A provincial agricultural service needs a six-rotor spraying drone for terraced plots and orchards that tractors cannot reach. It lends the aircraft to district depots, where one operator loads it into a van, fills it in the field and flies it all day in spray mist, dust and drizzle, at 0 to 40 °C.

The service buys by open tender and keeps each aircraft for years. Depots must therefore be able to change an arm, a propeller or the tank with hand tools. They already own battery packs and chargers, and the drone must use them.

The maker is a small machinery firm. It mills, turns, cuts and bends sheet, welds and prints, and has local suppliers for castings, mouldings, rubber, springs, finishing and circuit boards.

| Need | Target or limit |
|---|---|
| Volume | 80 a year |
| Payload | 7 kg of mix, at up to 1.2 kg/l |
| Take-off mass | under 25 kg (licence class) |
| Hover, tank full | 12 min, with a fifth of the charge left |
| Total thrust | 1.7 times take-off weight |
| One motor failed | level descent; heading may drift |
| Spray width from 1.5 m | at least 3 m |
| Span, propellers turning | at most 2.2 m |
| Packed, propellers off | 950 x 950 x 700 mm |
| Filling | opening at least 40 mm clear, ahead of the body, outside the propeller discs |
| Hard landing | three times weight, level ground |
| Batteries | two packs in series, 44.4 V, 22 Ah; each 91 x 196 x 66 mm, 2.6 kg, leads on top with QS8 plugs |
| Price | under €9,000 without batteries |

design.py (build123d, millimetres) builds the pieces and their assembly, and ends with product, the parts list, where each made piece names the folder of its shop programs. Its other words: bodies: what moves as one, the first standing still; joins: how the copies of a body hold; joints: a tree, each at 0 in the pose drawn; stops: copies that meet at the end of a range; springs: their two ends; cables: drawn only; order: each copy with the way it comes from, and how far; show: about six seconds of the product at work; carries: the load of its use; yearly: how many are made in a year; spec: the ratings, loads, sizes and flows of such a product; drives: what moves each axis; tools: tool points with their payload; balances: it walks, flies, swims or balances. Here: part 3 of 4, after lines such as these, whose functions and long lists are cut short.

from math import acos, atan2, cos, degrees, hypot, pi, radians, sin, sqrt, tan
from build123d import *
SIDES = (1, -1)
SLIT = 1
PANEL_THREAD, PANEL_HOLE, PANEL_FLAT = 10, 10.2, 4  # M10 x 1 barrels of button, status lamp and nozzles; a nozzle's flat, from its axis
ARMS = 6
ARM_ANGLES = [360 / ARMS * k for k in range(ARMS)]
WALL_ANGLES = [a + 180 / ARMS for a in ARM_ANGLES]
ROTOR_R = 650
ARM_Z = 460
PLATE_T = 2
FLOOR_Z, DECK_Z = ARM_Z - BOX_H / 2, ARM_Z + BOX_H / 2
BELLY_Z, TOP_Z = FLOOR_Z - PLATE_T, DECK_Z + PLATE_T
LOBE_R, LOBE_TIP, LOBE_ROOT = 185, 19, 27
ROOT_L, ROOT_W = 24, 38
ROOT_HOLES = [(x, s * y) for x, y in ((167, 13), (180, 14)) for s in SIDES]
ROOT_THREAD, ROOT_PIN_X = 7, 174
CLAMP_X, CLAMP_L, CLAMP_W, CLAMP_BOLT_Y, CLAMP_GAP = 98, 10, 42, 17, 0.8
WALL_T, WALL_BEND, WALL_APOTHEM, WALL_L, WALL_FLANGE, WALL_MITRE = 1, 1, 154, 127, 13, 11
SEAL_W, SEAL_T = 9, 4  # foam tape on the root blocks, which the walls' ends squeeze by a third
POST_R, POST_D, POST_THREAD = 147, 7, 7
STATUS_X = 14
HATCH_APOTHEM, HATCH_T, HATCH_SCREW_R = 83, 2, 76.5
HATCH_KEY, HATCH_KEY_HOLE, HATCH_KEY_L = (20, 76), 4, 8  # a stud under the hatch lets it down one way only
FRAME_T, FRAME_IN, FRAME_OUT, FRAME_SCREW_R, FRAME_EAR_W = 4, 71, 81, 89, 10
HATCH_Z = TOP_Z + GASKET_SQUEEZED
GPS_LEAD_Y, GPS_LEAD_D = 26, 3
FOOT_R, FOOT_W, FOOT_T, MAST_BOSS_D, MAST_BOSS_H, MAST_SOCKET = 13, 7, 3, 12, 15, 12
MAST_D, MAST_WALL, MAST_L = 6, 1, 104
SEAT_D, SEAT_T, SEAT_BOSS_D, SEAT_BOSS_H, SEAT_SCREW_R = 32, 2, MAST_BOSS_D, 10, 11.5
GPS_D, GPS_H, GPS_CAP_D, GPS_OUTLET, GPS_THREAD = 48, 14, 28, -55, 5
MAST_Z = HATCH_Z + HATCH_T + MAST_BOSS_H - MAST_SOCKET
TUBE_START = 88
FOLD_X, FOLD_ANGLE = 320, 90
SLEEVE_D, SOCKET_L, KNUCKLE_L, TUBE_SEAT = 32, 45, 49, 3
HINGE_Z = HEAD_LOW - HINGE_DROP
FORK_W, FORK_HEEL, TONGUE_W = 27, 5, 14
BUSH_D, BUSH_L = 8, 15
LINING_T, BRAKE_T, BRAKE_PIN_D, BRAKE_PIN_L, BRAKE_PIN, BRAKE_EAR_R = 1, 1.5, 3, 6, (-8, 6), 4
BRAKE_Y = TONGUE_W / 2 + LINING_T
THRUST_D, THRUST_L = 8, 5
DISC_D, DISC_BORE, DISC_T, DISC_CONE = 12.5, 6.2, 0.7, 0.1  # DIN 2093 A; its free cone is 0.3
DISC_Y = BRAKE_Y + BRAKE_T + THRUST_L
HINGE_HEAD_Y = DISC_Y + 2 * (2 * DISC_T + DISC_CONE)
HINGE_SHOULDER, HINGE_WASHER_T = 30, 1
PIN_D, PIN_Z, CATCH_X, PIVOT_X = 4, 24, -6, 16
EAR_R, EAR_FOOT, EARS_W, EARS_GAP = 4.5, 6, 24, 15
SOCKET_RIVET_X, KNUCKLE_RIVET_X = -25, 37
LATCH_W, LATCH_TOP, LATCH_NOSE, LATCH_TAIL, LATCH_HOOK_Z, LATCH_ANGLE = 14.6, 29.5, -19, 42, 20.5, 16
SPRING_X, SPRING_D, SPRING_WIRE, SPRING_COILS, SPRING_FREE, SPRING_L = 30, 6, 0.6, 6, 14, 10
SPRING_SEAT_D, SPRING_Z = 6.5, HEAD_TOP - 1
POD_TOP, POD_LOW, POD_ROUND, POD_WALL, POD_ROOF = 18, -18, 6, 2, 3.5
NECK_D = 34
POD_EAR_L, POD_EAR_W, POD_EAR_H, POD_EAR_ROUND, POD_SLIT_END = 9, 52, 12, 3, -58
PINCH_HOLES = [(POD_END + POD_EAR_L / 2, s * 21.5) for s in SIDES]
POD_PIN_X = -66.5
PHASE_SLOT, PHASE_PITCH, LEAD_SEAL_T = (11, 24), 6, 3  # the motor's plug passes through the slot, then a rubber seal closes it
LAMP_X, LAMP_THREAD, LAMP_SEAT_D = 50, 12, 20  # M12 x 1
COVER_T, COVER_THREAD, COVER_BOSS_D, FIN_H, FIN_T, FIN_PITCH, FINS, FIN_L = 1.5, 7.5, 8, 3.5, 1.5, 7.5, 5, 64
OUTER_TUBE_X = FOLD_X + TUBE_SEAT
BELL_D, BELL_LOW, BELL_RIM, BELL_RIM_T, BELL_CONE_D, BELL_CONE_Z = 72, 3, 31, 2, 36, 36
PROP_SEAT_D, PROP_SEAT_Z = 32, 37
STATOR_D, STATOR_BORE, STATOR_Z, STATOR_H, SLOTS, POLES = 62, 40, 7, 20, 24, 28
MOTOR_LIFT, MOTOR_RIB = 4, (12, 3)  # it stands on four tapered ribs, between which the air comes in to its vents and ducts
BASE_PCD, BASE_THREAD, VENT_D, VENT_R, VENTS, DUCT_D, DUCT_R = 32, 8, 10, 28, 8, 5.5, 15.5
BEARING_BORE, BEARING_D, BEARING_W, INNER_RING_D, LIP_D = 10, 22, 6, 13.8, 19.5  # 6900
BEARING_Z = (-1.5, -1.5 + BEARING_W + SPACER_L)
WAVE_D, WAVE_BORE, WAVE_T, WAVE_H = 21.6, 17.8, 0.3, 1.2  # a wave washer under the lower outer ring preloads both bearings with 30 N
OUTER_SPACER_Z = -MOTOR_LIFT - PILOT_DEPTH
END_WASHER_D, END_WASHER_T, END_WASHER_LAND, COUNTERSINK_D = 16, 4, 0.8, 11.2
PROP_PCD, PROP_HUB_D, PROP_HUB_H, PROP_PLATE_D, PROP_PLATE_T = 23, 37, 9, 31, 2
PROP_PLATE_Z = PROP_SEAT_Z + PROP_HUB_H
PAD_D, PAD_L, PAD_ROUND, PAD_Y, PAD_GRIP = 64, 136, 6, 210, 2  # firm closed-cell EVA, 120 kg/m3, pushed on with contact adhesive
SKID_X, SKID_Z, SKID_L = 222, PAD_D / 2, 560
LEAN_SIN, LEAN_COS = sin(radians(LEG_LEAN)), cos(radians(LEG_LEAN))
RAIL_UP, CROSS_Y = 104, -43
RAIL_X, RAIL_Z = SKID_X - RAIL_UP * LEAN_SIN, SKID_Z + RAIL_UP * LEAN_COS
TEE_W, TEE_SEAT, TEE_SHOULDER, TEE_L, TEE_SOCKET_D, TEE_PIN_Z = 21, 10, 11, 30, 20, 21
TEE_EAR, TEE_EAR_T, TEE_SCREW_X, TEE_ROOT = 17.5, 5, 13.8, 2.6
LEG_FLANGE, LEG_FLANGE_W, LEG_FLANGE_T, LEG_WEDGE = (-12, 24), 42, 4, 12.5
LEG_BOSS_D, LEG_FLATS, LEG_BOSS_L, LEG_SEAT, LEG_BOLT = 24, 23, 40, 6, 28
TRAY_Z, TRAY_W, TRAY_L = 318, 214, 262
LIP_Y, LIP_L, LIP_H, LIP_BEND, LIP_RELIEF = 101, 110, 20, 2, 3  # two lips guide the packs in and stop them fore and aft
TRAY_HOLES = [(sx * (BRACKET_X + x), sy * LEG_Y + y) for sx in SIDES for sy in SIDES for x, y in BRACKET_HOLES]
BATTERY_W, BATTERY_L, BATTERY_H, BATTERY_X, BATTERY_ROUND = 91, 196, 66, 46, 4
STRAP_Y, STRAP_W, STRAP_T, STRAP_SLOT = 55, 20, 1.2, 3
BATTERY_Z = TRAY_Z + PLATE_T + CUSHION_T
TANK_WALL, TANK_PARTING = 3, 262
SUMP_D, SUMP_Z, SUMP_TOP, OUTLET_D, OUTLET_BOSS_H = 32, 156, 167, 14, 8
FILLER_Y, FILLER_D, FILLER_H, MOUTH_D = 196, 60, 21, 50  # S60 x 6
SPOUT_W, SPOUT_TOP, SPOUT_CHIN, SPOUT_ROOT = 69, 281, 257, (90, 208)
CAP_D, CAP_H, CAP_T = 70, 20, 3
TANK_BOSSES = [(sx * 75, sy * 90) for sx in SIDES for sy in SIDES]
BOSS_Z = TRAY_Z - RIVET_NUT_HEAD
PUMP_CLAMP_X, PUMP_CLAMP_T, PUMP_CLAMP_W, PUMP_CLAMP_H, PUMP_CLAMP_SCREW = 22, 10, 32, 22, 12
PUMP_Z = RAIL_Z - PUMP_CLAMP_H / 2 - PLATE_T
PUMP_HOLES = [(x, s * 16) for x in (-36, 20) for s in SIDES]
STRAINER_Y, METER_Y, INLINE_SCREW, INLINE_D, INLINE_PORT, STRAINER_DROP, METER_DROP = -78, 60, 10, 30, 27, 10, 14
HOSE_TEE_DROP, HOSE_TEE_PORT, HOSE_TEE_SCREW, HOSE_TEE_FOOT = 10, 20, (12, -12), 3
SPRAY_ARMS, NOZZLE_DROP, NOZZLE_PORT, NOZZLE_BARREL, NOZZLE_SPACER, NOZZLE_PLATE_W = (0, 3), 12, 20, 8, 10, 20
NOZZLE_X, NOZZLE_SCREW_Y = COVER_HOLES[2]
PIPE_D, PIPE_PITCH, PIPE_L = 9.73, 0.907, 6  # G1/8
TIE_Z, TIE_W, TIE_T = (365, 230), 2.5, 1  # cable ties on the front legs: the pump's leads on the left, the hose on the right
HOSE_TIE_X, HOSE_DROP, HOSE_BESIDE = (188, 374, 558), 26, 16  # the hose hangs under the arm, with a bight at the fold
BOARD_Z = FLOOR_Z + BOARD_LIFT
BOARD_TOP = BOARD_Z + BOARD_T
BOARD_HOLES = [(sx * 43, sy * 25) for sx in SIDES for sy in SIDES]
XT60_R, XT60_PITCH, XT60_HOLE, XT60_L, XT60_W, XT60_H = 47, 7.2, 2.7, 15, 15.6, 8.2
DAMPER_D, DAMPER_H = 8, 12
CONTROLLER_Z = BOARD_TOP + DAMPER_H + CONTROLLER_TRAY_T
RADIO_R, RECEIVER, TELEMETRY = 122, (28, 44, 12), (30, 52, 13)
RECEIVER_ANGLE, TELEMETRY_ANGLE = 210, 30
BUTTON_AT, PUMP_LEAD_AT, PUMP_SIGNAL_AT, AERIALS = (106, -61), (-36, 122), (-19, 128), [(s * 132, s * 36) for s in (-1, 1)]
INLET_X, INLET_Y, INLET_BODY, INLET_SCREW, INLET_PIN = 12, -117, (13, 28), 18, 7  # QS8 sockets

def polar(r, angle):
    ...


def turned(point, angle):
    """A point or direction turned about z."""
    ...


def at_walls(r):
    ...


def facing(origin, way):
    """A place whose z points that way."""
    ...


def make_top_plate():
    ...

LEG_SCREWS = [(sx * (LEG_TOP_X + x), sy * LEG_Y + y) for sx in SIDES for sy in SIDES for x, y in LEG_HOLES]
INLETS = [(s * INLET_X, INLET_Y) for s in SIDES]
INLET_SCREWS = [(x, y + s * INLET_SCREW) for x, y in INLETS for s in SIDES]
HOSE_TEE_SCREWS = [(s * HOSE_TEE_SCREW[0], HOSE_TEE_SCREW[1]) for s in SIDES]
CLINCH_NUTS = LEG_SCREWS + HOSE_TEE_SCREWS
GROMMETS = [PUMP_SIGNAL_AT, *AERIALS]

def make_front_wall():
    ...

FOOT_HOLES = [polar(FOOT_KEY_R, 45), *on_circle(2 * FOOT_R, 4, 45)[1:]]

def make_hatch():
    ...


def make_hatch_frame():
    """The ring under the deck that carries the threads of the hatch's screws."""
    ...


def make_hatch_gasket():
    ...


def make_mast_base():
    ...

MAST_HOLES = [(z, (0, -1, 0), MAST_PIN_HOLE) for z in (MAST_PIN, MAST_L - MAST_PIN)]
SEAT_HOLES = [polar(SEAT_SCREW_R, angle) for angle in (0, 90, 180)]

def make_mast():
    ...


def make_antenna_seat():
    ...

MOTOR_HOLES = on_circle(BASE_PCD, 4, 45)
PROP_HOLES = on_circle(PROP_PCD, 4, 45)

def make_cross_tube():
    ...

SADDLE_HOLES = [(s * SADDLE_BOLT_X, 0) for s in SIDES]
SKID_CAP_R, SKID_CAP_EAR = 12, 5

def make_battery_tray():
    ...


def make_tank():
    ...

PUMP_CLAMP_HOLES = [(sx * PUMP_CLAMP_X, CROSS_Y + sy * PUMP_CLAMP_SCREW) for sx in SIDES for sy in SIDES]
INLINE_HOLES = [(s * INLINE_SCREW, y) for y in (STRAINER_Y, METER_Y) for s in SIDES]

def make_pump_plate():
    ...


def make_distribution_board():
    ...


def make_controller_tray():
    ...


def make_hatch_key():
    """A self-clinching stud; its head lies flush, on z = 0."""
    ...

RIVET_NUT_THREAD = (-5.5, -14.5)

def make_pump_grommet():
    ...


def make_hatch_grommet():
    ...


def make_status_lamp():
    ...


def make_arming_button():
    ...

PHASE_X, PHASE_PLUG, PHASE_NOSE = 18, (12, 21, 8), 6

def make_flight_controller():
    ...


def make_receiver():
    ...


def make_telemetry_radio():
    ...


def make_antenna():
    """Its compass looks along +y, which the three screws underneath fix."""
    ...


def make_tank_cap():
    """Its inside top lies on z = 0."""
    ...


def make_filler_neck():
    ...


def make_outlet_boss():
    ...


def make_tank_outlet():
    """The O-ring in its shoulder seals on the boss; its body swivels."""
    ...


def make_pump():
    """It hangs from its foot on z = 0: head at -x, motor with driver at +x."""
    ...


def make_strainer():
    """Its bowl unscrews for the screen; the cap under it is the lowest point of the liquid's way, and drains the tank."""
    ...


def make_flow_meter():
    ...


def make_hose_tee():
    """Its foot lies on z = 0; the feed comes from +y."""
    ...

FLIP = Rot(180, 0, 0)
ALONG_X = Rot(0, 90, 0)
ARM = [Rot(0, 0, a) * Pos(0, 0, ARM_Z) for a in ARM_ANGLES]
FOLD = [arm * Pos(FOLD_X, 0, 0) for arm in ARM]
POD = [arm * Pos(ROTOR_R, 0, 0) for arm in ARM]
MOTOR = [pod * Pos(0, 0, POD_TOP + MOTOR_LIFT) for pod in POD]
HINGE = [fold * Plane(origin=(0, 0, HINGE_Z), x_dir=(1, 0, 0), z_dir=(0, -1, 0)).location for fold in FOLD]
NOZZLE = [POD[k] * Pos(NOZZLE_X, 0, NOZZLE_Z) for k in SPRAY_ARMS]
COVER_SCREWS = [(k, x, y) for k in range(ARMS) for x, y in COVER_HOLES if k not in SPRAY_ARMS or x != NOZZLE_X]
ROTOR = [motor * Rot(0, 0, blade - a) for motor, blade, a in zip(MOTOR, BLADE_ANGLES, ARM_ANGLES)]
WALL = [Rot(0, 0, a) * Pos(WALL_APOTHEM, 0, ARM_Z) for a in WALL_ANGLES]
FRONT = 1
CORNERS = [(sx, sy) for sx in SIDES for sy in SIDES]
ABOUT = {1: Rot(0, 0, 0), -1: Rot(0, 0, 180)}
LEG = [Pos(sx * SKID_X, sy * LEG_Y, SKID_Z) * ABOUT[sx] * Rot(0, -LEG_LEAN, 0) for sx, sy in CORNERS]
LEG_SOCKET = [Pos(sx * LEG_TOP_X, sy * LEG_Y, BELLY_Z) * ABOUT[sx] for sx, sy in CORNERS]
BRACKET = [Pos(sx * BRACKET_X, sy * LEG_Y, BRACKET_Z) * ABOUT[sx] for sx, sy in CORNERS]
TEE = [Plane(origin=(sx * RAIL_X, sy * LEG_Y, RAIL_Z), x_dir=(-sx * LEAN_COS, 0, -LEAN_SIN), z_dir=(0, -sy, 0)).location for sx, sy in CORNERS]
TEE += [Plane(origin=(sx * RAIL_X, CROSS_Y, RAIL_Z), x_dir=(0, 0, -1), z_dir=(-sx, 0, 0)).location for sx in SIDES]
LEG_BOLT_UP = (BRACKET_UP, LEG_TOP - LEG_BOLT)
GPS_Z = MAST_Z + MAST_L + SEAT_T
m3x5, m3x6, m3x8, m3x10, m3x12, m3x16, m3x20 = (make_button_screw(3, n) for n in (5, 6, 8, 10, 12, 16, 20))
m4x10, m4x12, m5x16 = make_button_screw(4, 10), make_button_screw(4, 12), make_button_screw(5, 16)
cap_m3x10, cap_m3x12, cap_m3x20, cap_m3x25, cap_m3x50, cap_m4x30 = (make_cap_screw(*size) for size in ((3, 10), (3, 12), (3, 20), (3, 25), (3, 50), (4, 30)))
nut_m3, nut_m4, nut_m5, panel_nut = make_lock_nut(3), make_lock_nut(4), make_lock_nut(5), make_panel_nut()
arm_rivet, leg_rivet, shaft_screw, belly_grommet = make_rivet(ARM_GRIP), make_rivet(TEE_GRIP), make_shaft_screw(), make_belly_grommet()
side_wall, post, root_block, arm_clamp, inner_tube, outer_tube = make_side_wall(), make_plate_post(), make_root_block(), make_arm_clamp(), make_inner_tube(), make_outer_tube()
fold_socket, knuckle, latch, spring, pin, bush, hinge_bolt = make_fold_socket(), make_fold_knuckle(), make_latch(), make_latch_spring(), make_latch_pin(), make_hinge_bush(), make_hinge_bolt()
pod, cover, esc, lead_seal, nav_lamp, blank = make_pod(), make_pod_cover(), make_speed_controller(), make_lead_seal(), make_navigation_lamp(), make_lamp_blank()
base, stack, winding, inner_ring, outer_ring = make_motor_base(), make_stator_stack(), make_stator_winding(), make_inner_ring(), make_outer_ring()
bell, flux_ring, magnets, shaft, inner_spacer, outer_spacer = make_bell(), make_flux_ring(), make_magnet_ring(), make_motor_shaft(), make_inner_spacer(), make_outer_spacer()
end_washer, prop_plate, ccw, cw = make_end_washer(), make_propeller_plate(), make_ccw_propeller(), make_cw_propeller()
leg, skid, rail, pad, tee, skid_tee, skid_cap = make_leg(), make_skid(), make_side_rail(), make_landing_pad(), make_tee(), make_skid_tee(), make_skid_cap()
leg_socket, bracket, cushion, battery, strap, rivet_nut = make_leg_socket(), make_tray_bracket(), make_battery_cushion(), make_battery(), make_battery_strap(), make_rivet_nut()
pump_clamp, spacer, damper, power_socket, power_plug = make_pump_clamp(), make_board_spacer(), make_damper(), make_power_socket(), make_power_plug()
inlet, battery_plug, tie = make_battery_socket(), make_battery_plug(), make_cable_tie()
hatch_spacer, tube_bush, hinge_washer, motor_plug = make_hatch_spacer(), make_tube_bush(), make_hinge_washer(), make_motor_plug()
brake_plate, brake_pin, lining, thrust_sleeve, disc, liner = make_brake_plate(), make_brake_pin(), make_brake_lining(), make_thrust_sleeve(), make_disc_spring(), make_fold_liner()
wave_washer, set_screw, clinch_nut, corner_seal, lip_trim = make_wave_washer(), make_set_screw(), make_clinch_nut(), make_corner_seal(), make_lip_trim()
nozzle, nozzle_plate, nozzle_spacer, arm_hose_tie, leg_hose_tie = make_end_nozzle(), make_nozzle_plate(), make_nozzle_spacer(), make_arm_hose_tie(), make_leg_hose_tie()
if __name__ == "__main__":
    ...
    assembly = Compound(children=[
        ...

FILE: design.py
        *[Pos(x, y, FLOOR_Z) * clinch_nut for x, y in CLINCH_NUTS],  # Clinch nut
        Pos(0, 0, DECK_Z) * make_top_plate(),  # Top plate-1
        *[place * side_wall for k, place in enumerate(WALL) if k != FRONT],  # Side wall
        WALL[FRONT] * make_front_wall(),  # Front wall-1
        *[Pos(x, y, FLOOR_Z + WALL_T) * post for x, y in at_walls(POST_R)],  # Plate post
        *[Pos(x, y, z) * turn * m3x8 for z, turn in ((BELLY_Z, FLIP), (TOP_Z, Rot())) for x, y in at_walls(POST_R)],  # Post screw
        Pos(0, 0, DECK_Z - FRAME_T) * make_hatch_frame(),  # Hatch frame-1
        *[Pos(x, y, TOP_Z) * m3x6 for x, y in at_walls(FRAME_SCREW_R)],  # Frame screw
        Pos(0, 0, TOP_Z) * make_hatch_gasket(),  # Hatch gasket-1
        *[Pos(x, y, TOP_Z) * hatch_spacer for x, y in at_walls(HATCH_SCREW_R)],  # Hatch spacer
        Pos(0, 0, HATCH_Z) * make_hatch(),  # Hatch-1
        Pos(*HATCH_KEY, HATCH_Z + HATCH_T) * FLIP * make_hatch_key(),  # Hatch key-1
        *[Pos(x, y, HATCH_Z + HATCH_T) * m3x10 for x, y in at_walls(HATCH_SCREW_R)],  # Hatch screw
        Pos(0, GPS_LEAD_Y, HATCH_Z + HATCH_T) * make_hatch_grommet(),  # Hatch grommet-1
        Pos(0, 0, HATCH_Z + HATCH_T) * make_mast_base(),  # Mast base-1
        *[Pos(x, y, HATCH_Z) * FLIP * m3x5 for x, y in FOOT_HOLES],  # Mast screw
        *[facing((0, -MAST_BOSS_D / 2, MAST_Z + z), way) * set_screw for z, way, _ in MAST_HOLES],  # Mast set screw
        Pos(0, 0, MAST_Z) * make_mast(),  # Mast-1
        Pos(0, 0, MAST_Z + MAST_L) * make_antenna_seat(),  # Antenna seat-1
        Pos(0, 0, GPS_Z) * make_antenna(),  # Satellite antenna-1
        *[Pos(x, y, GPS_Z - SEAT_T) * FLIP * m3x6 for x, y in SEAT_HOLES],  # Antenna screw
        *[arm * root_block for arm in ARM],  # Root block
        *[arm * Pos(LOBE_R - ROOT_L, s * (ROOT_W + SEAL_T) / 2, 0) * corner_seal for arm in ARM for s in SIDES],  # Corner seal
        *[arm * facing((x, y, s * (TOP_Z - ARM_Z)), (0, 0, s)) * m3x8 for s in (-1, 1) for arm in ARM for x, y in ROOT_HOLES],  # Root screw
        *[arm * facing((ROOT_PIN_X, ROOT_W / 2, 0), (0, 1, 0)) * m3x6 for arm in ARM],  # Root pin screw
        *[arm * Pos(CLAMP_X, 0, 0) * turn * arm_clamp for turn in (FLIP, Rot()) for arm in ARM],  # Arm clamp
        *[arm * Pos(CLAMP_X, s * CLAMP_BOLT_Y, TOP_Z - ARM_Z) * cap_m3x50 for arm in ARM for s in SIDES],  # Clamp bolt
        *[arm * Pos(CLAMP_X, s * CLAMP_BOLT_Y, BELLY_Z - ARM_Z) * FLIP * nut_m3 for arm in ARM for s in SIDES],  # Clamp nut
        *[arm * Pos(TUBE_START, 0, 0) * ALONG_X * inner_tube for arm in ARM],  # Inner tube
        *[arm * Plane.YZ.offset(TUBE_START).location * tube_bush for arm in ARM],  # Tube bush
        *[fold * fold_socket for fold in FOLD],  # Fold socket
        *[fold * facing((SOCKET_RIVET_X, s * SLEEVE_D / 2, 0), (0, s, 0)) * arm_rivet for fold in FOLD for s in SIDES],  # Socket rivet
        *[fold * facing((CATCH_X, EARS_W / 2, PIN_Z), (0, 1, 0)) * pin for fold in FOLD],  # Catch pin
        *[fold * facing((0, 0, 0), (s, 0, 0)) * liner for fold in FOLD for s in SIDES],  # Fold liner
        *[hinge * Pos(0, 0, z) * brake_plate for hinge in HINGE for z in (-BRAKE_Y - BRAKE_T, BRAKE_Y)],  # Brake plate
        *[hinge * Pos(*BRAKE_PIN, z) * brake_pin for hinge in HINGE for z in (-FORK_W / 2, FORK_W / 2 - BRAKE_PIN_L)],  # Brake pin
        *[hinge * FLIP * Pos(0, 0, DISC_Y - THRUST_L) * thrust_sleeve for hinge in HINGE],  # Thrust sleeve
        *[hinge * FLIP * end * Pos(0, 0, z) * disc for hinge in HINGE for end in (Pos(0, 0, DISC_Y), Pos(0, 0, HINGE_HEAD_Y) * FLIP) for z in (0, DISC_T)],  # Disc spring
        *[fold * facing((0, HINGE_HEAD_Y - HINGE_SHOULDER, HINGE_Z), (0, 1, 0)) * hinge_bolt for fold in FOLD],  # Hinge bolt
        *[fold * facing((0, -FORK_W / 2, HINGE_Z), (0, -1, 0)) * hinge_washer for fold in FOLD],  # Hinge washer
        *[fold * facing((0, -FORK_W / 2 - HINGE_WASHER_T, HINGE_Z), (0, -1, 0)) * nut_m5 for fold in FOLD],  # Hinge nut
        *[fold * knuckle for fold in FOLD],  # Fold knuckle
        *[hinge * Pos(0, 0, -BUSH_L / 2) * bush for hinge in HINGE],  # Hinge bush
        *[hinge * Pos(0, 0, z) * lining for hinge in HINGE for z in (-BRAKE_Y, TONGUE_W / 2)],  # Brake lining
        *[fold * facing((KNUCKLE_RIVET_X, 0, -SLEEVE_D / 2), (0, 0, -1)) * arm_rivet for fold in FOLD],  # Knuckle rivet
        *[fold * facing((PIVOT_X, EARS_W / 2, PIN_Z), (0, 1, 0)) * pin for fold in FOLD],  # Latch pin
        *[fold * latch for fold in FOLD],  # Latch
        *[fold * Pos(SPRING_X, 0, SPRING_Z) * spring for fold in FOLD],  # Latch spring
        *[arm * Pos(OUTER_TUBE_X, 0, 0) * ALONG_X * outer_tube for arm in ARM],  # Outer tube
        *[place * pod for place in POD],  # Pod
        *[place * Pos(x, y, -POD_EAR_H / 2) * FLIP * cap_m3x12 for place in POD for x, y in PINCH_HOLES],  # Pod pinch screw
        *[place * Pos(POD_PIN_X, 0, NECK_D / 2) * m3x5 for place in POD],  # Pod pin screw
        *[place * Pos(0, 0, POD_LOW) * cover for place in POD],  # Pod cover
        *[POD[k] * Pos(x, y, POD_LOW - COVER_T) * FLIP * m3x8 for k, x, y in COVER_SCREWS],  # Cover screw
        *[place * Pos(0, 0, POD_LOW) * esc for place in POD],  # Speed controller
        *[place * Pos(VENT_R, 0, POD_TOP - LEAD_SEAL_T) * lead_seal for place in POD],  # Lead seal
        *[place * Pos(0, 0, POD_LOW) * motor_plug for place in POD],  # Motor plug
        *[POD[k] * Pos(LAMP_X, 0, 0) * ALONG_X * nav_lamp for k in (1, 2)],  # Green lamp
        *[POD[k] * Pos(LAMP_X, 0, 0) * ALONG_X * nav_lamp for k in (4, 5)],  # Red lamp
        *[POD[k] * Pos(LAMP_X, 0, 0) * ALONG_X * blank for k in (0, 3)],  # Lamp blank
        *[motor * base for motor in MOTOR],  # Motor base
        *[place * Pos(x, y, POD_TOP - POD_ROOF) * FLIP * m4x10 for place in POD for x, y in MOTOR_HOLES],  # Motor screw
        *[motor * Pos(0, 0, STATOR_Z) * stack for motor in MOTOR],  # Stator stack
        *[motor * Pos(0, 0, STATOR_Z) * winding for motor in MOTOR],  # Stator winding
        *[motor * Pos(0, 0, z) * outer_ring for motor in MOTOR for z in BEARING_Z],  # Bearing outer ring
        *[motor * Pos(0, 0, BEARING_Z[0] - WAVE_H) * wave_washer for motor in MOTOR],  # Wave washer
        *[motor * Pos(0, 0, OUTER_SPACER_Z) * outer_spacer for motor in MOTOR],  # Outer spacer
        *[rotor * Pos(0, 0, z) * inner_ring for rotor in ROTOR for z in BEARING_Z],  # Bearing inner ring
        *[rotor * Pos(0, 0, BEARING_Z[0] + BEARING_W) * inner_spacer for rotor in ROTOR],  # Inner spacer
        *[rotor * shaft for rotor in ROTOR],  # Motor shaft
        *[rotor * bell for rotor in ROTOR],  # Bell
        *[rotor * Pos(0, 0, BELL_LOW) * flux_ring for rotor in ROTOR],  # Flux ring
        *[rotor * Pos(0, 0, STATOR_Z) * magnets for rotor in ROTOR],  # Magnet ring
        *[rotor * end * end_washer for rotor in ROTOR for end in (Pos(0, 0, BEARING_Z[0]) * FLIP, Pos(0, 0, PROP_PLATE_Z + PROP_PLATE_T))],  # End washer
        *[rotor * end * Pos(0, 0, END_WASHER_T) * shaft_screw for rotor in ROTOR for end in (Pos(0, 0, BEARING_Z[0]) * FLIP, Pos(0, 0, PROP_PLATE_Z + PROP_PLATE_T))],  # Shaft screw
        *[rotor * Pos(0, 0, PROP_SEAT_Z) * ccw for rotor in ROTOR[0::2]],  # CCW propeller
        *[rotor * Pos(0, 0, PROP_SEAT_Z) * cw for rotor in ROTOR[1::2]],  # CW propeller
        *[rotor * Pos(0, 0, PROP_PLATE_Z) * prop_plate for rotor in ROTOR],  # Propeller plate
        *[rotor * Pos(x, y, PROP_PLATE_Z + PROP_PLATE_T) * m3x16 for rotor in ROTOR for x, y in PROP_HOLES],  # Propeller screw
        *[place * Pos(0, 0, TEE_SEAT) * leg for place in LEG],  # Leg
        *[place * leg_socket for place in LEG_SOCKET],  # Leg socket
        *[Pos(x, y, BELLY_Z - LEG_FLANGE_T) * FLIP * m3x8 for x, y in LEG_SCREWS],  # Leg socket screw
        *[place * bracket for place in BRACKET],  # Tray bracket
        *[facing((place * Pos(0, 0, up)).position, (0, sy, 0)) * Pos(0, 0, LEG_FLATS / 2) * cap_m4x30 for place, (_, sy) in zip(LEG, CORNERS) for up in LEG_BOLT_UP],  # Leg bolt
        *[facing((place * Pos(0, 0, up)).position, (0, -sy, 0)) * Pos(0, 0, LEG_FLATS / 2) * nut_m4 for place, (_, sy) in zip(LEG, CORNERS) for up in LEG_BOLT_UP],  # Leg nut
        *[place * skid_tee for place in LEG],  # Skid tee
        *[place * facing((-TEE_SOCKET_D / 2, 0, TEE_PIN_Z), (-1, 0, 0)) * leg_rivet for place in LEG],  # Leg rivet
        *[place * skid_cap for place in LEG],  # Skid cap
        *[place * Pos(x, y, -SLIT / 2 - SKID_CAP_EAR) * FLIP * m4x12 for place in LEG for x, y in SADDLE_HOLES],  # Skid screw
        *[facing((s * SKID_X, -SKID_L / 2, SKID_Z), (0, 1, 0)) * skid for s in SIDES],  # Skid
        *[facing((sx * SKID_X, sy * PAD_Y, SKID_Z), (0, 1, 0)) * pad for sx, sy in CORNERS],  # Landing pad
        *[place * tee for place in TEE],  # Tee
        *[place * Pos(TEE_SCREW_X, 0, -TEE_EAR_T) * FLIP * cap_m3x10 for place in TEE],  # Tee screw
        *[place * facing((-TEE_SOCKET_D / 2, 0, TEE_PIN_Z), (-1, 0, 0)) * cap_m3x25 for place in TEE],  # Tee bolt
        *[place * facing((TEE_SOCKET_D / 2, 0, TEE_PIN_Z), (1, 0, 0)) * nut_m3 for place in TEE],  # Tee nut
        *[place * Pos(0, 0, TEE_SEAT) * rail for place in (TEE[0], TEE[2])],  # Side rail
        TEE[4] * Pos(0, 0, TEE_SEAT) * make_cross_tube(),  # Cross tube-1
        *[Pos(s * PUMP_CLAMP_X, CROSS_Y, RAIL_Z) * pump_clamp for s in SIDES],  # Pump clamp

        Pos(0, 0, PUMP_Z) * make_pump_plate(),  # Pump plate-1
        *[Pos(x, y, PUMP_Z) * FLIP * cap_m3x20 for x, y in PUMP_CLAMP_HOLES],  # Pump clamp screw
        Pos(0, 0, PUMP_Z) * make_pump(),  # Pump-1
        Pos(0, STRAINER_Y, PUMP_Z) * make_strainer(),  # Strainer-1
        Pos(0, METER_Y, PUMP_Z) * make_flow_meter(),  # Flow meter-1
        *[Pos(x, y, PUMP_Z + PLATE_T) * m3x6 for x, y in PUMP_HOLES + INLINE_HOLES],  # Pump screw
        Pos(0, 0, BELLY_Z) * make_hose_tee(),  # Hose tee-1
        *[Pos(x, y, BELLY_Z - HOSE_TEE_FOOT) * FLIP * m3x8 for x, y in HOSE_TEE_SCREWS],  # Hose tee screw
        *[place * nozzle_plate for place in NOZZLE],  # Nozzle plate
        *[place * Pos(0, s * NOZZLE_SCREW_Y, PLATE_T) * nozzle_spacer for place in NOZZLE for s in SIDES],  # Nozzle spacer
        *[place * Pos(0, s * NOZZLE_SCREW_Y, 0) * FLIP * m3x20 for place in NOZZLE for s in SIDES],  # Nozzle screw
        *[place * nozzle for place in NOZZLE],  # End nozzle
        *[place * Pos(0, 0, PLATE_T) * panel_nut for place in NOZZLE],  # Nozzle nut
        Pos() * make_tank(),  # Tank-1
        Pos(0, FILLER_Y, SPOUT_TOP) * make_filler_neck(),  # Filler neck-1
        Pos(0, FILLER_Y, SPOUT_TOP + FILLER_H) * make_tank_cap(),  # Tank cap-1
        Pos(0, 0, SUMP_Z) * FLIP * make_outlet_boss(),  # Outlet boss-1
        Pos(0, 0, SUMP_Z - OUTLET_BOSS_H) * make_tank_outlet(),  # Tank outlet-1
        *[Pos(x, y, BOSS_Z) * rivet_nut for x, y in TANK_BOSSES],  # Tank rivet nut
        *[Pos(x, y, TRAY_Z + PLATE_T) * m5x16 for x, y in TANK_BOSSES],  # Tank screw
        Pos(0, 0, TRAY_Z) * make_battery_tray(),  # Battery tray-1
        *[Pos(x, y, TRAY_Z + PLATE_T) * m4x10 for x, y in TRAY_HOLES],  # Tray screw
        *[Pos(0, s * STRAP_Y, TRAY_Z + PLATE_T) * cushion for s in SIDES],  # Battery cushion
        *[Pos(0, s * (LIP_Y + PLATE_T / 2), TRAY_Z + LIP_H) * lip_trim for s in SIDES],  # Lip trim
        *[Pos(s * BATTERY_X, 0, BATTERY_Z) * battery for s in SIDES],  # Battery
        *[Pos(0, s * STRAP_Y, TRAY_Z) * strap for s in SIDES],  # Battery strap
        *[Pos(x, y, FLOOR_Z) * ABOUT[s] * inlet for (x, y), s in zip(INLETS, SIDES)],  # Battery socket
        *[Pos(x, y, BELLY_Z) * FLIP * m3x6 for x, y in INLET_SCREWS],  # Battery socket screw
        *[Pos(x, y, BELLY_Z) * ABOUT[s] * battery_plug for (x, y), s in zip(INLETS, SIDES)],  # Battery plug
        *[Pos(x, y, FLOOR_Z) * spacer for x, y in BOARD_HOLES],  # Board spacer
        Pos(0, 0, BOARD_Z) * make_distribution_board(),  # Distribution board-1
        *[Pos(x, y, BELLY_Z) * FLIP * m3x12 for x, y in BOARD_HOLES],  # Board screw
        *[Rot(0, 0, a) * Pos(XT60_R, 0, BOARD_TOP) * power_socket for a in ARM_ANGLES],  # Power socket
        *[Rot(0, 0, a) * Pos(XT60_R, 0, BOARD_TOP) * power_plug for a in ARM_ANGLES],  # Power plug
        *[Pos(x, y, BOARD_TOP) * damper for x, y in BOARD_HOLES],  # Damper
        Pos(0, 0, BOARD_TOP + DAMPER_H) * make_controller_tray(),  # Controller tray-1
        *[Pos(x, y, CONTROLLER_Z) * m3x5 for x, y in BOARD_HOLES],  # Damper screw
        Pos(0, 0, CONTROLLER_Z) * make_flight_controller(),  # Flight controller-1
        Rot(0, 0, RECEIVER_ANGLE) * Pos(RADIO_R, 0, FLOOR_Z) * make_receiver(),  # Receiver-1
        Rot(0, 0, TELEMETRY_ANGLE) * Pos(RADIO_R, 0, FLOOR_Z) * make_telemetry_radio(),  # Telemetry radio-1
        Pos(*BUTTON_AT, BELLY_Z) * FLIP * make_arming_button(),  # Arming button-1
        Pos(*BUTTON_AT, FLOOR_Z) * panel_nut,  # Button nut-1
        facing((STATUS_X, WALL_APOTHEM, ARM_Z), (0, 1, 0)) * make_status_lamp(),  # Status lamp-1
        facing((STATUS_X, WALL_APOTHEM - WALL_T, ARM_Z), (0, -1, 0)) * panel_nut,  # Status lamp nut-1
        *[LEG[2] * Pos(0, 0, (z - SKID_Z) / LEAN_COS) * ABOUT[-1] * tie for z in TIE_Z],  # Cable tie
        *[LEG[0] * Pos(0, 0, (z - SKID_Z) / LEAN_COS) * leg_hose_tie for z in TIE_Z],  # Leg hose tie
        *[ARM[k] * Pos(x, 0, 0) * Rot(-90, 0, 0) * ALONG_X * arm_hose_tie for k in SPRAY_ARMS for x in HOSE_TIE_X],  # Arm hose tie
        *[Pos(x, y, FLOOR_Z) * belly_grommet for x, y in GROMMETS],  # Belly grommet
        Pos(*PUMP_LEAD_AT, FLOOR_Z) * make_pump_grommet(),  # Pump grommet-1
    ])


# ---------------------------------------------------------------- the product

def of(piece, k=0, each=1):
    """The copies of a piece in its k-th set of so many."""
    return [f"{piece}-{k * each + n + 1}" for n in range(each)]


def one(piece, k=0):
    return f"{piece}-{k + 1}"


def made(piece, finish, material="aluminium 6061-T6", **more):
    return {piece: {"folder": piece.lower().replace(" ", "_"), "material": material, "finish": finish, **more}}


def unit(name, material, finish, grams, **more):
    return {"bought": name, "material": material, "finish": finish, "grams": grams, **more}


def standard(name, finish, *pieces):
    return {piece: {"bought": name, "finish": finish} for piece in pieces}


def thread(male, d, pitch, z0, z1, x=0, y=0):
    return {"male": male, "d": d, "pitch": pitch, "from": [x, y, z0], "to": [x, y, z1]}


def put(copies, way=None, travel=40):
    step = {"put": [copies] if isinstance(copies, str) else copies}
    return {**step, "from": list(way), "travel": travel} if way else step


def on_arm(k, x, y=0, z=0):
    return list(turned((x, y, ARM_Z + z), ARM_ANGLES[k]))


def way_on_arm(k, x, y=0, z=0):
    return list(turned((x, y, z), ARM_ANGLES[k]))


RED, ARM_RED, BLACK, DARK = "#c8323a paint", "#c23a48 anodised aluminium", "#1b1b1e anodised aluminium", "#2b2b2e stainless steel"
STATOR = "wound outrunner stator 6220, 24 slots, 130 rpm/V, 44 V 33 A peak, 14 AWG leads"
ESC = "brushless speed controller 12S, 60 A, potted to IP67, current limit set to 33 A, with 12 V lamp output"
ABOVE, BELOW, RIGHT, LEFT = (0, 0, 1), (0, 0, -1), (1, 0, 0), (-1, 0, 0)
SIX = range(ARMS)
PROPELLERS = [one("CW propeller" if k % 2 else "CCW propeller", k // 2) for k in SIX]
POD_NOSES = ["Lamp blank-1", "Green lamp-1", "Green lamp-2", "Lamp blank-2", "Red lamp-1", "Red lamp-2"]
WALLS = ["Side wall-1", "Front wall-1", "Side wall-2", "Side wall-3", "Side wall-4", "Side wall-5"]
INLINE_THREADS = [thread(False, 3, 0.5, 0, -5, s * INLINE_SCREW) for s in SIDES]

pieces = {
    **made("Bottom plate", RED), **made("Top plate", RED), **made("Side wall", RED, "aluminium 5052-H32"), **made("Front wall", RED, "aluminium 5052-H32"),
    **made("Plate post", "aluminium"), **made("Hatch frame", "aluminium"), **made("Hatch gasket", "black foam", "foam"), **made("Hatch", "#24479c paint"),
    **made("Mast base", "aluminium"), **made("Mast", BLACK), **made("Antenna seat", BLACK),
    **made("Root block", BLACK), **made("Arm clamp", BLACK), **made("Inner tube", ARM_RED), **made("Outer tube", ARM_RED),
    **made("Fold socket", BLACK), **made("Fold knuckle", BLACK), **made("Latch", BLACK, "aluminium 7075-T6"), **made("Latch spring", "stainless steel", "stainless steel 304"),
    **made("Brake plate", "stainless steel", "stainless steel 304"), **made("Fold liner", "black plastic", "PA12"),
    **made("Tube bush", "black rubber", "rubber EPDM"), **made("Lead seal", "black rubber", "rubber EPDM"),
    **made("Pod", BLACK), **made("Pod cover", BLACK), **made("Motor base", BLACK), **made("Bell", BLACK), **made("Flux ring", "black paint", "mild steel S235"),
    **made("Motor shaft", "stainless steel", "stainless steel 303"), **made("Inner spacer", "aluminium"), **made("Outer spacer", "aluminium"),
    **made("End washer", "aluminium"), **made("Propeller plate", BLACK),
    **made("Leg", ARM_RED), **made("Skid", ARM_RED), **made("Side rail", ARM_RED), **made("Cross tube", ARM_RED), **made("Landing pad", "#3b3a38 foam", "foam"),
    **made("Leg socket", BLACK), **made("Tray bracket", BLACK), **made("Tee", BLACK), **made("Skid tee", BLACK), **made("Skid cap", BLACK),
    **made("Battery tray", BLACK, "aluminium 5052-H32"), **made("Battery cushion", "black foam", "foam"), **made("Pump clamp", BLACK), **made("Pump plate", BLACK),
    **made("Tank", "#e8eaee plastic", "HDPE"), **made("Nozzle plate", BLACK),
    **made("Controller tray", BLACK), **made("Distribution board", "green", "FR4"),
    **standard("ISO7380 M3x5", DARK, "Pod pin screw", "Damper screw", "Mast screw"),
    **standard("ISO7380 M3x6", DARK, "Frame screw", "Antenna screw", "Root pin screw", "Pump screw", "Battery socket screw"),
    **standard("ISO7380 M3x10", "stainless steel", "Hatch screw"), **standard("STUD M3x8", "#24479c paint", "Hatch key"), **standard("CLINCH M3", "stainless steel", "Clinch nut"),
    **standard("ISO7380 M3x8", DARK, "Post screw", "Root screw", "Cover screw", "Leg socket screw", "Hose tee screw"),
    **standard("ISO7380 M3x12", DARK, "Board screw"), **standard("ISO7380 M3x16", DARK, "Propeller screw"), **standard("ISO7380 M3x20", DARK, "Nozzle screw"),
    **standard("ISO7380 M4x10", DARK, "Motor screw", "Tray screw"), **standard("ISO7380 M4x12", DARK, "Skid screw"), **standard("ISO7380 M5x16", "stainless steel", "Tank screw"),
    **standard("ISO4762 M3x10", DARK, "Tee screw"), **standard("ISO4762 M3x12", DARK, "Pod pinch screw"), **standard("ISO4762 M3x20", "stainless steel", "Pump clamp screw"),
    **standard("ISO4762 M3x25", DARK, "Tee bolt"), **standard("ISO4762 M3x50", DARK, "Clamp bolt"), **standard("ISO4762 M4x30", DARK, "Leg bolt"),
    **standard("ISO10642 M5x12", "stainless steel", "Shaft screw"), **standard("ISO4026 M3x4", DARK, "Mast set screw"),
    **standard("ISO10511 M3", "stainless steel", "Clamp nut"), **standard("ISO10511 M4", "stainless steel", "Leg nut"), **standard("ISO7040 M5", DARK, "Hinge nut"),
    **standard("ISO10511 M3", DARK, "Tee nut"), **standard("ISO7089 M5", DARK, "Hinge washer"),
    **standard("ISO4035 M10x1", "stainless steel", "Nozzle nut", "Button nut", "Status lamp nut"),
    **standard("ISO2338 3x6", "stainless steel", "Brake pin"),
    **{name: unit("round-head hinge pin 4 m6 x 24, knurled under the head", "stainless steel", DARK, 2.8) for name in ("Catch pin", "Latch pin")},
    **standard("BEARING 6900-2RS", "steel", "Bearing outer ring", "Bearing inner ring"),
    **{name: unit("black dome-head blind rivet, 3.2 by 6, grip 1.5 to 3.5, with its mandrel", "aluminium", BLACK, 0.34, set=True) for name in ("Socket rivet", "Knuckle rivet", "Leg rivet")},
    "Hinge bolt": unit("shoulder screw 6 x 30, M5, ISO 7379, 12.9", "alloy steel 12.9", "blackened steel", 10.4, threads=[thread(True, 5, 0.8, -2.4, -9.5)]),
    "Hinge bush": unit("plain sleeve bush 6 x 8 x 15, plastic", "filled pa6 with solid lubricant", "dark grey plastic", 0.45),
    "Brake lining": unit("friction washer 16 x 8.1 x 1, moulded lining, friction 0.35", "phenolic friction material", "dark grey plastic", 0.3),
    "Thrust sleeve": unit("spacer sleeve 6 x 8 x 5, stainless", "stainless steel", "stainless steel", 0.8),
    "Disc spring": unit("disc spring DIN 2093 A, 12.5 x 6.2 x 0.7, 660 N, zinc flake coated", "spring steel", "blackened steel", 0.51, flexible=True),
    "Wave washer": unit("wave spring washer for a 22 mm bearing, 21.6 x 17.8 x 0.3, 30 N", "spring steel", "bright steel", 0.277, flexible=True),
    "Corner seal": unit("self-adhesive closed-cell EPDM foam tape 9 x 4, cut to 38", "foam", "black foam", 0.2),
    "Tank rivet nut": unit("closed-end blind rivet nut M5, flat head with sealing bead, sheet 2-4, stainless", "stainless steel", "stainless steel", 3, set=True,
                           threads=[thread(False, 5, 0.8, *RIVET_NUT_THREAD)]),
    **{name: unit("push-in membrane cable seal, hole 12, cable 3 to 5, panel to 2", "rubber EPDM", "black rubber", 1.1, flexible=True) for name in ("Hatch grommet", "Pump grommet")},
    "Belly grommet": unit("push-in membrane cable seal, hole 12, cable 1.5 to 3, panel to 2", "rubber EPDM", "black rubber", 1.1, flexible=True),
    "Nozzle spacer": unit("aluminium round spacer M3 x 10, plain, outside 6", "aluminium", BLACK, 0.55),
    "Hatch spacer": unit("round spacer M3 x 1, bore 3.2, outside 6, nylon", "PA6", "white plastic", 0.02),
    "Stator stack": unit(STATOR, "laminated silicon steel", "steel", 136),
    "Stator winding": unit(STATOR, "varnished copper wire", "copper", 75),
    "Magnet ring": unit("neodymium magnet ring for a 6220 outrunner, 28 poles, 2.5 thick, N42SH", "sintered NdFeB", "nickel", 67),
    "Speed controller": unit(ESC, "board in epoxy potting on an aluminium sole", "black plastic", 56),
    "Motor plug": unit("sealed three-pole cable plug, IP67, 35 A", "PA6 with gilt brass", "black plastic", 4),
    "CCW propeller": unit("carbon propeller 24 x 8, anticlockwise", "carbon fibre epoxy on foam", "#6a6660 paint", 85),
    "CW propeller": unit("carbon propeller 24 x 8, clockwise", "carbon fibre epoxy on foam", "#6a6660 paint", 85),
    "Green lamp": unit("LED navigation lamp 12 V 1 W, green, M12x1", "PC", "#4fe0d0 plastic", 7, threads=[thread(True, LAMP_THREAD, 1, 0, -7)]),
    "Red lamp": unit("LED navigation lamp 12 V 1 W, red, M12x1", "PC", "#ff4a38 plastic", 7, threads=[thread(True, LAMP_THREAD, 1, 0, -7)]),
    "Lamp blank": unit("screw plug M12x1, nylon", "PA6", "black plastic", 1, threads=[thread(True, LAMP_THREAD, 1, 0, -5)]),
    "Status lamp": unit("LED status lamp 5 V 0.5 W, three colours, M10x1", "PC", "clear", 6, threads=[thread(True, PANEL_THREAD, 1, 0, -10)]),
    "Arming button": unit("panel push button 10 mm, momentary, sealed, 1 A", "stainless steel", "stainless steel", 7, threads=[thread(True, PANEL_THREAD, 1, 0, -10)]),
    "Satellite antenna": unit("GNSS receiver with antenna and compass, 5 V 0.5 W", "ASA", "#ece4d2 plastic", 32,
                              threads=[thread(False, 3, 0.5, 0, GPS_THREAD, x, y) for x, y in SEAT_HOLES]),
    "Flight controller": unit("flight controller with gyros, accelerometers and barometer, 5 V 2.5 W", "aluminium case", "dark grey plastic", 45),
    "Receiver": unit("radio control receiver 2.4 GHz, 5 V 0.5 W", "ABS", "black plastic", 14),
    "Telemetry radio": unit("telemetry radio 2.4 GHz, 5 V 1 W", "ABS", "grey plastic", 24),
    "Damper": unit("rubber buffer mount 8 x 12 M3, two tapped holes", "rubber with brass inserts", "black rubber", 1.6,
                   threads=[thread(False, 3, 0.5, 0, 4.5), thread(False, 3, 0.5, DAMPER_H, DAMPER_H - 4.5)]),
    "Board spacer": unit("round spacer M3 x 5, bore 3.2, outside 6, nylon", "PA6", "white plastic", 0.12),
    "Power socket": unit("XT60PW-F board socket, 60 A peak", "PA6 with gilt brass", "yellow plastic", 4),
    "Power plug": unit("XT60 cable plug, 60 A peak", "PA6 with gilt brass", "yellow plastic", 4),
    "Battery socket": unit("QS8 anti-spark panel socket, 110 A, 300 A for 10 s", "PA6 with gilt copper", "black plastic", 22,
                           threads=[thread(False, 3, 0.5, 0, 4, y=s * INLET_SCREW) for s in SIDES]),
    "Battery plug": unit("QS8 cable plug, 110 A, 300 A for 10 s", "PA6 with gilt copper", "black plastic", 22),
    "Battery": unit("lithium polymer battery pack 6S, 22.2 V 22 Ah 25C, with protection board and thermistor", "lithium polymer cells", "#1d1e22 plastic", 2600),
    "Lip trim": unit("rubber U edge trim 6 x 14 for 2 mm sheet, cut to 96", "rubber EPDM", "black rubber", 7),
    "Battery strap": unit("hook-and-loop strap 20 x 600", "nylon webbing", "black fabric", 12, flexible=True),
    "Cable tie": unit("black UV-stabilised cable tie, 2.5 wide, 100 long", "PA66", "black plastic", 0.3, flexible=True),
    **{name: unit("black UV-stabilised dual-clamp cable tie with spacer, 2.5 wide", "PA66", "black plastic", 0.6, flexible=True) for name in ("Leg hose tie", "Arm hose tie")},
    "Tank cap": unit("screw cap S60x6 with EPDM gasket and membrane vent", "HDPE", "white plastic", 26, threads=[thread(False, FILLER_D, 6, CAP_T - CAP_H, 0)]),
    "Filler neck": unit("spin-weld filler neck S60x6", "HDPE", "#e8eaee plastic", 25, threads=[thread(True, FILLER_D, 6, FILLER_H, 2)]),
    "Outlet boss": unit("spin-weld boss with G1/8 thread", "HDPE", "#e8eaee plastic", 2.4, threads=[thread(False, PIPE_D, PIPE_PITCH, OUTLET_BOSS_H, -TANK_WALL)]),
    "Tank outlet": unit("swivel elbow G1/8 with FKM O-ring and union nut for 8 mm hose", "PP", "black plastic", 5, threads=[thread(True, PIPE_D, PIPE_PITCH, PIPE_L, 0)]),
    "Pump": unit("brushless diaphragm pump with driver, 44 V 25 W, 2.5 l/min, 4 bar, union nuts for 8 mm hose", "PP head, aluminium motor", "black plastic", 290,
                 threads=[thread(False, 3, 0.5, 0, -5, x, y) for x, y in PUMP_HOLES]),
    "Strainer": unit("suction line strainer, 50 mesh, with screw bowl and drain cap, union nuts for 8 mm hose", "PP with a stainless screen", "black plastic", 30, threads=INLINE_THREADS),
    "Flow meter": unit("turbine flow meter 0.3 to 3 l/min, 10 bar, 5 V pulse output, union nuts for 8 mm hose", "PP", "black plastic", 22, threads=INLINE_THREADS),
    "Hose tee": unit("tee with mounting foot and three union nuts for 8 mm hose", "PP", "black plastic", 9),
    "End nozzle": unit("flat-fan spray nozzle 80-02 with strainer and check valve, union nut for 8 mm hose", "acetal", "yellow plastic", 14,
                       threads=[thread(True, PANEL_THREAD, 1, NOZZLE_BARREL, 0)]),
}


def cover_screws(k):
    return [one("Cover screw", n) for n, (arm, _, _) in enumerate(COVER_SCREWS) if arm == k]


def spray_head(k):
    """What a spraying arm carries beyond its fold."""
    if k not in SPRAY_ARMS:
        return []
    n = SPRAY_ARMS.index(k)
    return [one("Nozzle plate", n), one("End nozzle", n), one("Nozzle nut", n), *of("Nozzle spacer", n, 2), *of("Nozzle screw", n, 2), *of("Arm hose tie", n, len(HOSE_TIE_X))[1:]]


bodies, joints, stops, springs, drives, joins = {"frame": ["Bottom plate-1"]}, [], [], [], [], []
for k in SIX:
    arm, catch, rotor = f"arm {k + 1}", f"latch {k + 1}", f"rotor {k + 1}"
    bodies[arm] = [POD_NOSES[k], one("Fold liner", 2 * k + 1), *cover_screws(k), *spray_head(k), *(copy for piece, each in (
        ("Fold knuckle", 1), ("Hinge bush", 1), ("Brake lining", 2), ("Knuckle rivet", 1), ("Latch pin", 1), ("Latch spring", 1), ("Outer tube", 1), ("Pod", 1), ("Pod pinch screw", 2),
        ("Pod pin screw", 1), ("Pod cover", 1), ("Speed controller", 1), ("Lead seal", 1), ("Motor plug", 1), ("Motor base", 1), ("Motor screw", 4),
        ("Stator stack", 1), ("Stator winding", 1), ("Bearing outer ring", 2), ("Wave washer", 1), ("Outer spacer", 1)) for copy in of(piece, k, each))]
    bodies[catch] = of("Latch", k)
    bodies[rotor] = [PROPELLERS[k], *(copy for piece, each in (
        ("Bearing inner ring", 2), ("Inner spacer", 1), ("Motor shaft", 1), ("Bell", 1), ("Flux ring", 1), ("Magnet ring", 1), ("End washer", 2), ("Shaft screw", 2),
        ("Propeller plate", 1), ("Propeller screw", 4)) for copy in of(piece, k, each))]
    joints += [
        {"name": f"fold {k + 1}", "type": "hinge", "on": "frame", "moves": arm, "at": on_arm(k, FOLD_X, 0, HINGE_Z), "axis": way_on_arm(k, 0, 1), "range": [0, FOLD_ANGLE],
         "after": {catch: LATCH_ANGLE}, "holds_by": [one("Latch", k), one("Catch pin", k)]},
        {"name": catch, "type": "hinge", "on": arm, "moves": catch, "at": on_arm(k, FOLD_X + PIVOT_X, 0, PIN_Z), "axis": way_on_arm(k, 0, 1), "range": [0, LATCH_ANGLE]},
        {"name": rotor, "type": "hinge", "on": arm, "moves": rotor, "at": on_arm(k, ROTOR_R, 0, POD_TOP + MOTOR_LIFT + STATOR_Z), "axis": [0, 0, 1]}]
    stops += [{"joint": f"fold {k + 1}", "at": at, "between": [one("Fold knuckle", k), one("Fold socket", k)]} for at in (0, FOLD_ANGLE)]
    stops += [{"joint": catch, "at": at, "between": [one("Latch", k), one("Fold knuckle", k)]} for at in (0, LATCH_ANGLE)]
    springs += [{"copy": one("Latch spring", k), "from": [arm, on_arm(k, FOLD_X + SPRING_X, 0, SPRING_Z)], "to": [catch, on_arm(k, FOLD_X + SPRING_X, 0, SPRING_Z + SPRING_L)]}]
    # 130 rpm/V is 0.073 N m an ampere: 22 A all day, and the controller's limit of 33 A for five seconds; that takes up to 43.6 V at 5000 rpm, so it is full throttle
    drives += [{"joint": rotor, "by": [one("Stator stack", k), one("Magnet ring", k)], "rated": 1.6, "peak": 2.4, "speed": 30000, "brake": False}]
    joins += [[one(a, k), one(b, k), how] for a, b, how in (
        ("Inner tube", "Root block", "glue"), ("Inner tube", "Fold socket", "glue"), ("Outer tube", "Fold knuckle", "glue"), ("Outer tube", "Pod", "clamp"),
        ("Catch pin", "Fold socket", "press"), ("Latch pin", "Fold knuckle", "press"), ("Knuckle rivet", "Fold knuckle", "crimp"), ("Speed controller", "Pod cover", "glue"),
        ("Stator stack", "Motor base", "glue"), ("Motor shaft", "Bell", "press"), ("Flux ring", "Bell", "glue"), ("Magnet ring", "Flux ring", "glue"), ("Power plug", "Power socket", "press"),
        ("Motor plug", "Speed controller", "press"), ("Tube bush", "Inner tube", "press"), ("Lead seal", "Pod", "press"), ("Hinge bush", "Fold knuckle", "press"))]
    joins += [[copy, one(holder, k), how] for piece, holder, how in (
        ("Brake lining", "Fold knuckle", "glue"), ("Brake pin", "Fold socket", "press"), ("Socket rivet", "Fold socket", "crimp"), ("Bearing inner ring", "Motor shaft", "press"),
        ("Shaft screw", "Motor shaft", "glue"), ("Corner seal", "Root block", "glue"))
        for copy in of(piece, k, 2)]
    joins += [[liner_copy, one(holder, k), "glue"] for liner_copy, holder in zip(of("Fold liner", k, 2), ("Fold socket", "Fold knuckle"))]
    joins += [[one("Bearing outer ring", 2 * k + 1), one("Motor base", k), "glue"], [one("Power socket", k), "Distribution board-1", "solder"]]
for n, k in enumerate(SPRAY_ARMS):
    joins += [[copy, one("Inner tube" if x < FOLD_X else "Outer tube", k), "tie"] for copy, x in zip(of("Arm hose tie", n, len(HOSE_TIE_X)), HOSE_TIE_X)]
joins += [[held, one("Tee", k), "clamp"] for k, held in enumerate(of("Leg", 0, 4) + of("Side rail", 0, 2))]
joins += [[copy, "Bottom plate-1", "snap"] for copy in ["Pump grommet-1", *of("Belly grommet", 0, len(GROMMETS))]]
joins += [[copy, "Bottom plate-1", "press"] for copy in of("Clinch nut", 0, len(CLINCH_NUTS))]
# The rails are bonded in their tees. The cross tube is only bolted, so that one side of the gear comes off and frees the tank
for k in range(len(LEG)):
    joins += [[one("Leg", k), one("Skid tee", k), "glue"], [one("Leg rivet", k), one("Skid tee", k), "crimp"], [one("Skid cap", k), one("Skid", k // 2), "clamp"],
              [one("Side rail", k // 2), one("Tee", k), "glue"], [one("Landing pad", k), one("Skid", k // 2), "glue"], [one("Tank rivet nut", k), "Tank-1", "crimp"]]
for k in range(2):
    joins += [["Cross tube-1", one("Pump clamp", k), "clamp"], [one("Battery cushion", k), "Battery tray-1", "glue"], [one("Lip trim", k), "Battery tray-1", "glue"],
              [one("Battery strap", k), "Battery tray-1", "tie"],
              [one("Battery plug", k), one("Battery socket", k), "press"], [one("Cable tie", k), "Leg-3", "tie"], [one("Leg hose tie", k), "Leg-1", "tie"]]
    joins += [[one("Battery strap", k), battery_copy, "tie"] for battery_copy in of("Battery", 0, 2)]
joins += [["Filler neck-1", "Tank-1", "weld"], ["Outlet boss-1", "Tank-1", "weld"], ["Hatch gasket-1", "Top plate-1", "glue"], ["Hatch grommet-1", "Hatch-1", "snap"],
          ["Hatch key-1", "Hatch-1", "press"], ["Mast-1", "Mast base-1", "glue"], ["Mast-1", "Antenna seat-1", "glue"],
          ["Flight controller-1", "Controller tray-1", "glue"], ["Receiver-1", "Bottom plate-1", "glue"], ["Telemetry radio-1", "Bottom plate-1", "glue"]]


def gear_side(n):
    """Two legs, their rail and their skid."""
    sx = SIDES[n]
    up, inward = (-sx * LEAN_SIN, 0, LEAN_COS), (-sx * LEAN_COS, 0, -LEAN_SIN)
    down, aside = (tuple(-v for v in way) for way in (up, inward))
    steps = [put(one("Side rail", n)), put(one("Tee", 4 + n), (0, -1, 0), 90), put(one("Tee screw", 4 + n), (sx, 0, 0))]
    for k, sy in zip((2 * n, 2 * n + 1), SIDES):
        outward, back = (0, sy, 0), (0, -sy, 0)
        steps += [put(one("Tee", k), outward), put(one("Tee bolt", k), aside), put(one("Tee nut", k), inward, 15), put(one("Leg", k), up, 130), put(one("Tee screw", k), outward),
                  put(one("Skid tee", k), down), put(one("Leg rivet", k), inward), put(one("Tray bracket", k), up, 150), put(one("Leg socket", k), up, 50),
                  put(of("Leg bolt", k, 2), outward), put(of("Leg nut", k, 2), back, 15)]
    steps += [put(one("Skid", n), down), put(of("Skid cap", n, 2), down), put(of("Skid screw", n, 4), down)]
    steps += [put(one("Landing pad", 2 * n + i), (0, sy, 0), 150) for i, sy in enumerate(SIDES)]
    return {"group": ("right gear", "left gear")[n], "steps": steps}


def arm_stub(k):
    out, across, other = way_on_arm(k, 1), way_on_arm(k, 0, 1), way_on_arm(k, 0, -1)
    return {"group": f"stub {k + 1}", "steps": [
        put(one("Inner tube", k)), put(one("Root block", k), way_on_arm(k, -1), 110), put(one("Root pin screw", k), across), put(one("Tube bush", k), way_on_arm(k, -1)),
        put(one("Corner seal", 2 * k), across), put(one("Corner seal", 2 * k + 1), other),
        put(one("Fold socket", k), out, 60), put(one("Socket rivet", 2 * k), across), put(one("Socket rivet", 2 * k + 1), other), put(one("Catch pin", k), across),
        put(one("Fold liner", 2 * k), out, 60), put(one("Brake pin", 2 * k), across), put(one("Brake pin", 2 * k + 1), other),
        *[{"put": [copy], "path": [way_on_arm(k, 0, -5 * s), way_on_arm(k, 30)]} for copy, s in zip(of("Brake plate", k, 2), SIDES)]]}


def folding_arm(k):
    """Motor, pod, tube and knuckle are built aside; then the arm is pinned to its stub and gets its latch."""
    inward, across, other = way_on_arm(k, -1), way_on_arm(k, 0, 1), way_on_arm(k, 0, -1)
    lower, upper = ([one("Bearing outer ring", 2 * k + n), one("Bearing inner ring", 2 * k + n)] for n in (0, 1))
    return [
        {"group": f"bell {k + 1}", "steps": [put(one("Bell", k)), put(one("Flux ring", k), BELOW), put(one("Magnet ring", k), BELOW), put(one("Motor shaft", k), ABOVE, 50)]},
        {"group": f"motor {k + 1}", "steps": [
            put(one("Motor base", k)), put(upper, BELOW), put([one("Stator stack", k), one("Stator winding", k)], ABOVE), put(f"@bell {k + 1}", ABOVE, 50),
            put(one("Inner spacer", k), BELOW), put(lower, BELOW), put(one("End washer", 2 * k), BELOW), put(one("Shaft screw", 2 * k), BELOW),
            put(one("Wave washer", k), BELOW), put(one("Outer spacer", k), BELOW)]},
        {"group": f"controller {k + 1}", "steps": [put(one("Pod cover", k)), put(one("Speed controller", k), ABOVE), put(one("Motor plug", k), inward, PHASE_NOSE + 1)]},
        {"group": f"outer arm {k + 1}", "steps": [
            put(one("Pod", k)), put(one("Lead seal", k), ABOVE), put(f"@motor {k + 1}", ABOVE), put(of("Motor screw", k, 4), BELOW, 50), put(POD_NOSES[k], way_on_arm(k, 1)),
            put(one("Outer tube", k), inward, 50), put(one("Pod pin screw", k), ABOVE), put(of("Pod pinch screw", k, 2), BELOW),
            put(f"@controller {k + 1}", BELOW), put(cover_screws(k), BELOW), put(one("Fold knuckle", k), inward, 60), put(one("Knuckle rivet", k), BELOW),
            put(one("Fold liner", 2 * k + 1), inward, 60), put(one("Hinge bush", k), across), put(one("Brake lining", 2 * k), across), put(one("Brake lining", 2 * k + 1), other)]},
        put(f"@outer arm {k + 1}", way_on_arm(k, 1)), put(one("Thrust sleeve", k), across), *[put(one("Disc spring", 4 * k + n), across) for n in (0, 1, 3, 2)],
        put(one("Hinge bolt", k), across, 50), put(one("Hinge washer", k), other), put(one("Hinge nut", k), other),
        put(one("Latch spring", k), ABOVE), put(one("Latch", k), ABOVE), put(one("Latch pin", k), across)]


def hang_nozzle(n):
    return [{"group": f"nozzle {n + 1}", "steps": [put(one("Nozzle plate", n)), put(one("End nozzle", n), BELOW), put(one("Nozzle nut", n), ABOVE), put(of("Nozzle spacer", n, 2), ABOVE)]},
            put(f"@nozzle {n + 1}", BELOW), put(of("Nozzle screw", n, 2), BELOW)]


order = [
    gear_side(0), gear_side(1),
    {"group": "pump", "steps": [put("Pump plate-1"), put(["Pump-1", "Strainer-1", "Flow meter-1"], BELOW), put(of("Pump screw", 0, len(PUMP_HOLES + INLINE_HOLES)), ABOVE)]},
    {"group": "spray bar", "steps": [put("Cross tube-1"), put("Pump clamp-1", RIGHT, 170), put("Pump clamp-2", LEFT, 170), put("@pump", BELOW), put(of("Pump clamp screw", 0, 4), BELOW)]},
    {"group": "tank", "steps": [put("Tank-1"), put(of("Tank rivet nut", 0, 4), ABOVE), put("Outlet boss-1", BELOW), put("Tank outlet-1", BELOW), put("Filler neck-1", ABOVE),
                                put("Tank cap-1", ABOVE), put("Battery tray-1", ABOVE), put(of("Tank screw", 0, 4), ABOVE), put(of("Battery cushion", 0, 2) + of("Lip trim", 0, 2), ABOVE)]},
    put("@left gear"), put("@spray bar", RIGHT), put("Tee bolt-6", ABOVE), put("Tee nut-6", BELOW), put("@tank", RIGHT, 120), put(of("Tray screw", 1, 4), ABOVE, 15),
    put("@right gear", RIGHT, 120), put("Tee bolt-5", ABOVE), put("Tee nut-5", BELOW), put(of("Tray screw", 0, 4), ABOVE, 15),
    {"group": "floor", "steps": [
        put("Bottom plate-1"), put(of("Clinch nut", 0, len(CLINCH_NUTS)), ABOVE), put("Hose tee-1", BELOW), put(of("Hose tee screw", 0, 2), BELOW),
        put(of("Battery socket", 0, 2), ABOVE), put(of("Battery socket screw", 0, 4), BELOW), put("Arming button-1", BELOW), put("Button nut-1", ABOVE),
        put(["Pump grommet-1", *of("Belly grommet", 0, len(GROMMETS))], ABOVE),
        put(of("Board spacer", 0, 4), ABOVE), put("Distribution board-1", ABOVE), put(of("Power socket", 0, ARMS), ABOVE),
        put(of("Damper", 0, 4), ABOVE), put(of("Board screw", 0, 4), BELOW), put("Controller tray-1", ABOVE), put(of("Damper screw", 0, 4), ABOVE),
        put(["Flight controller-1", "Receiver-1", "Telemetry radio-1"], ABOVE)]},
    put("@floor", ABOVE), put(of("Leg socket screw", 0, len(LEG_SCREWS)), BELOW, 15), put(of("Arm clamp", 0, ARMS), ABOVE),
    *[step for k in SIX for step in (arm_stub(k), put(f"@stub {k + 1}", ABOVE, 50), put(of("Root screw", k, 4), BELOW, 20), put(one("Power plug", k), way_on_arm(k, 1), 9))],
    put(of("Arm clamp", 1, ARMS), ABOVE),
    *[step for k in SIX for step in ({"group": f"wall {k + 1}", "steps": [put(WALLS[k]), put(one("Plate post", k), (*polar(-1, WALL_ANGLES[k]), 0))]
                                      + ([put("Status lamp-1", (0, 1, 0)), put("Status lamp nut-1", (0, -1, 0))] if k == FRONT else [])},
                                      put(f"@wall {k + 1}", (*polar(1, WALL_ANGLES[k]), 0)))],
    put(of("Post screw", 0, ARMS), BELOW, 15),
    {"group": "deck", "steps": [put("Top plate-1"), put("Hatch frame-1", BELOW), put(of("Frame screw", 0, ARMS), ABOVE), put("Hatch gasket-1", ABOVE),
                                put(of("Hatch spacer", 0, ARMS), ABOVE)]},
    put("@deck", ABOVE), put(of("Root screw", 1, 4 * ARMS) + of("Post screw", 1, ARMS) + of("Clamp bolt", 0, 2 * ARMS), ABOVE, 60),
    *[{"put": of("Clamp nut", k, 2), "path": [[0, 0, -15], [160 if way_on_arm(k, 1)[0] > 0 else -160, 0, 0]]} for k in SIX],
    *[step for k in SIX for step in folding_arm(k)], *hang_nozzle(0), *hang_nozzle(1),
    {"group": "hatch", "steps": [
        put("Hatch-1"), put("Hatch key-1", ABOVE), put("Hatch grommet-1", ABOVE), put("Mast base-1", ABOVE), put(of("Mast screw", 0, 4), BELOW), put("Mast-1", ABOVE),
        put("Antenna seat-1", ABOVE), put(of("Mast set screw", 0, 2), (0, -1, 0)), put("Satellite antenna-1", ABOVE), put(of("Antenna screw", 0, len(SEAT_HOLES)), BELOW)]},
    put("@hatch", ABOVE), put(of("Hatch screw", 0, ARMS), ABOVE),
    put(PROPELLERS, ABOVE), put(of("Propeller plate", 0, ARMS), ABOVE), put(of("Propeller screw", 0, 4 * ARMS), ABOVE),
    put([one("End washer", 2 * k + 1) for k in SIX], ABOVE), put([one("Shaft screw", 2 * k + 1) for k in SIX], ABOVE),
    put("Battery-1", RIGHT, 140), put("Battery-2", LEFT, 140), {"put": of("Battery strap", 0, 2), "in_place": "wound"}, put(of("Battery plug", 0, 2), BELOW, 15),
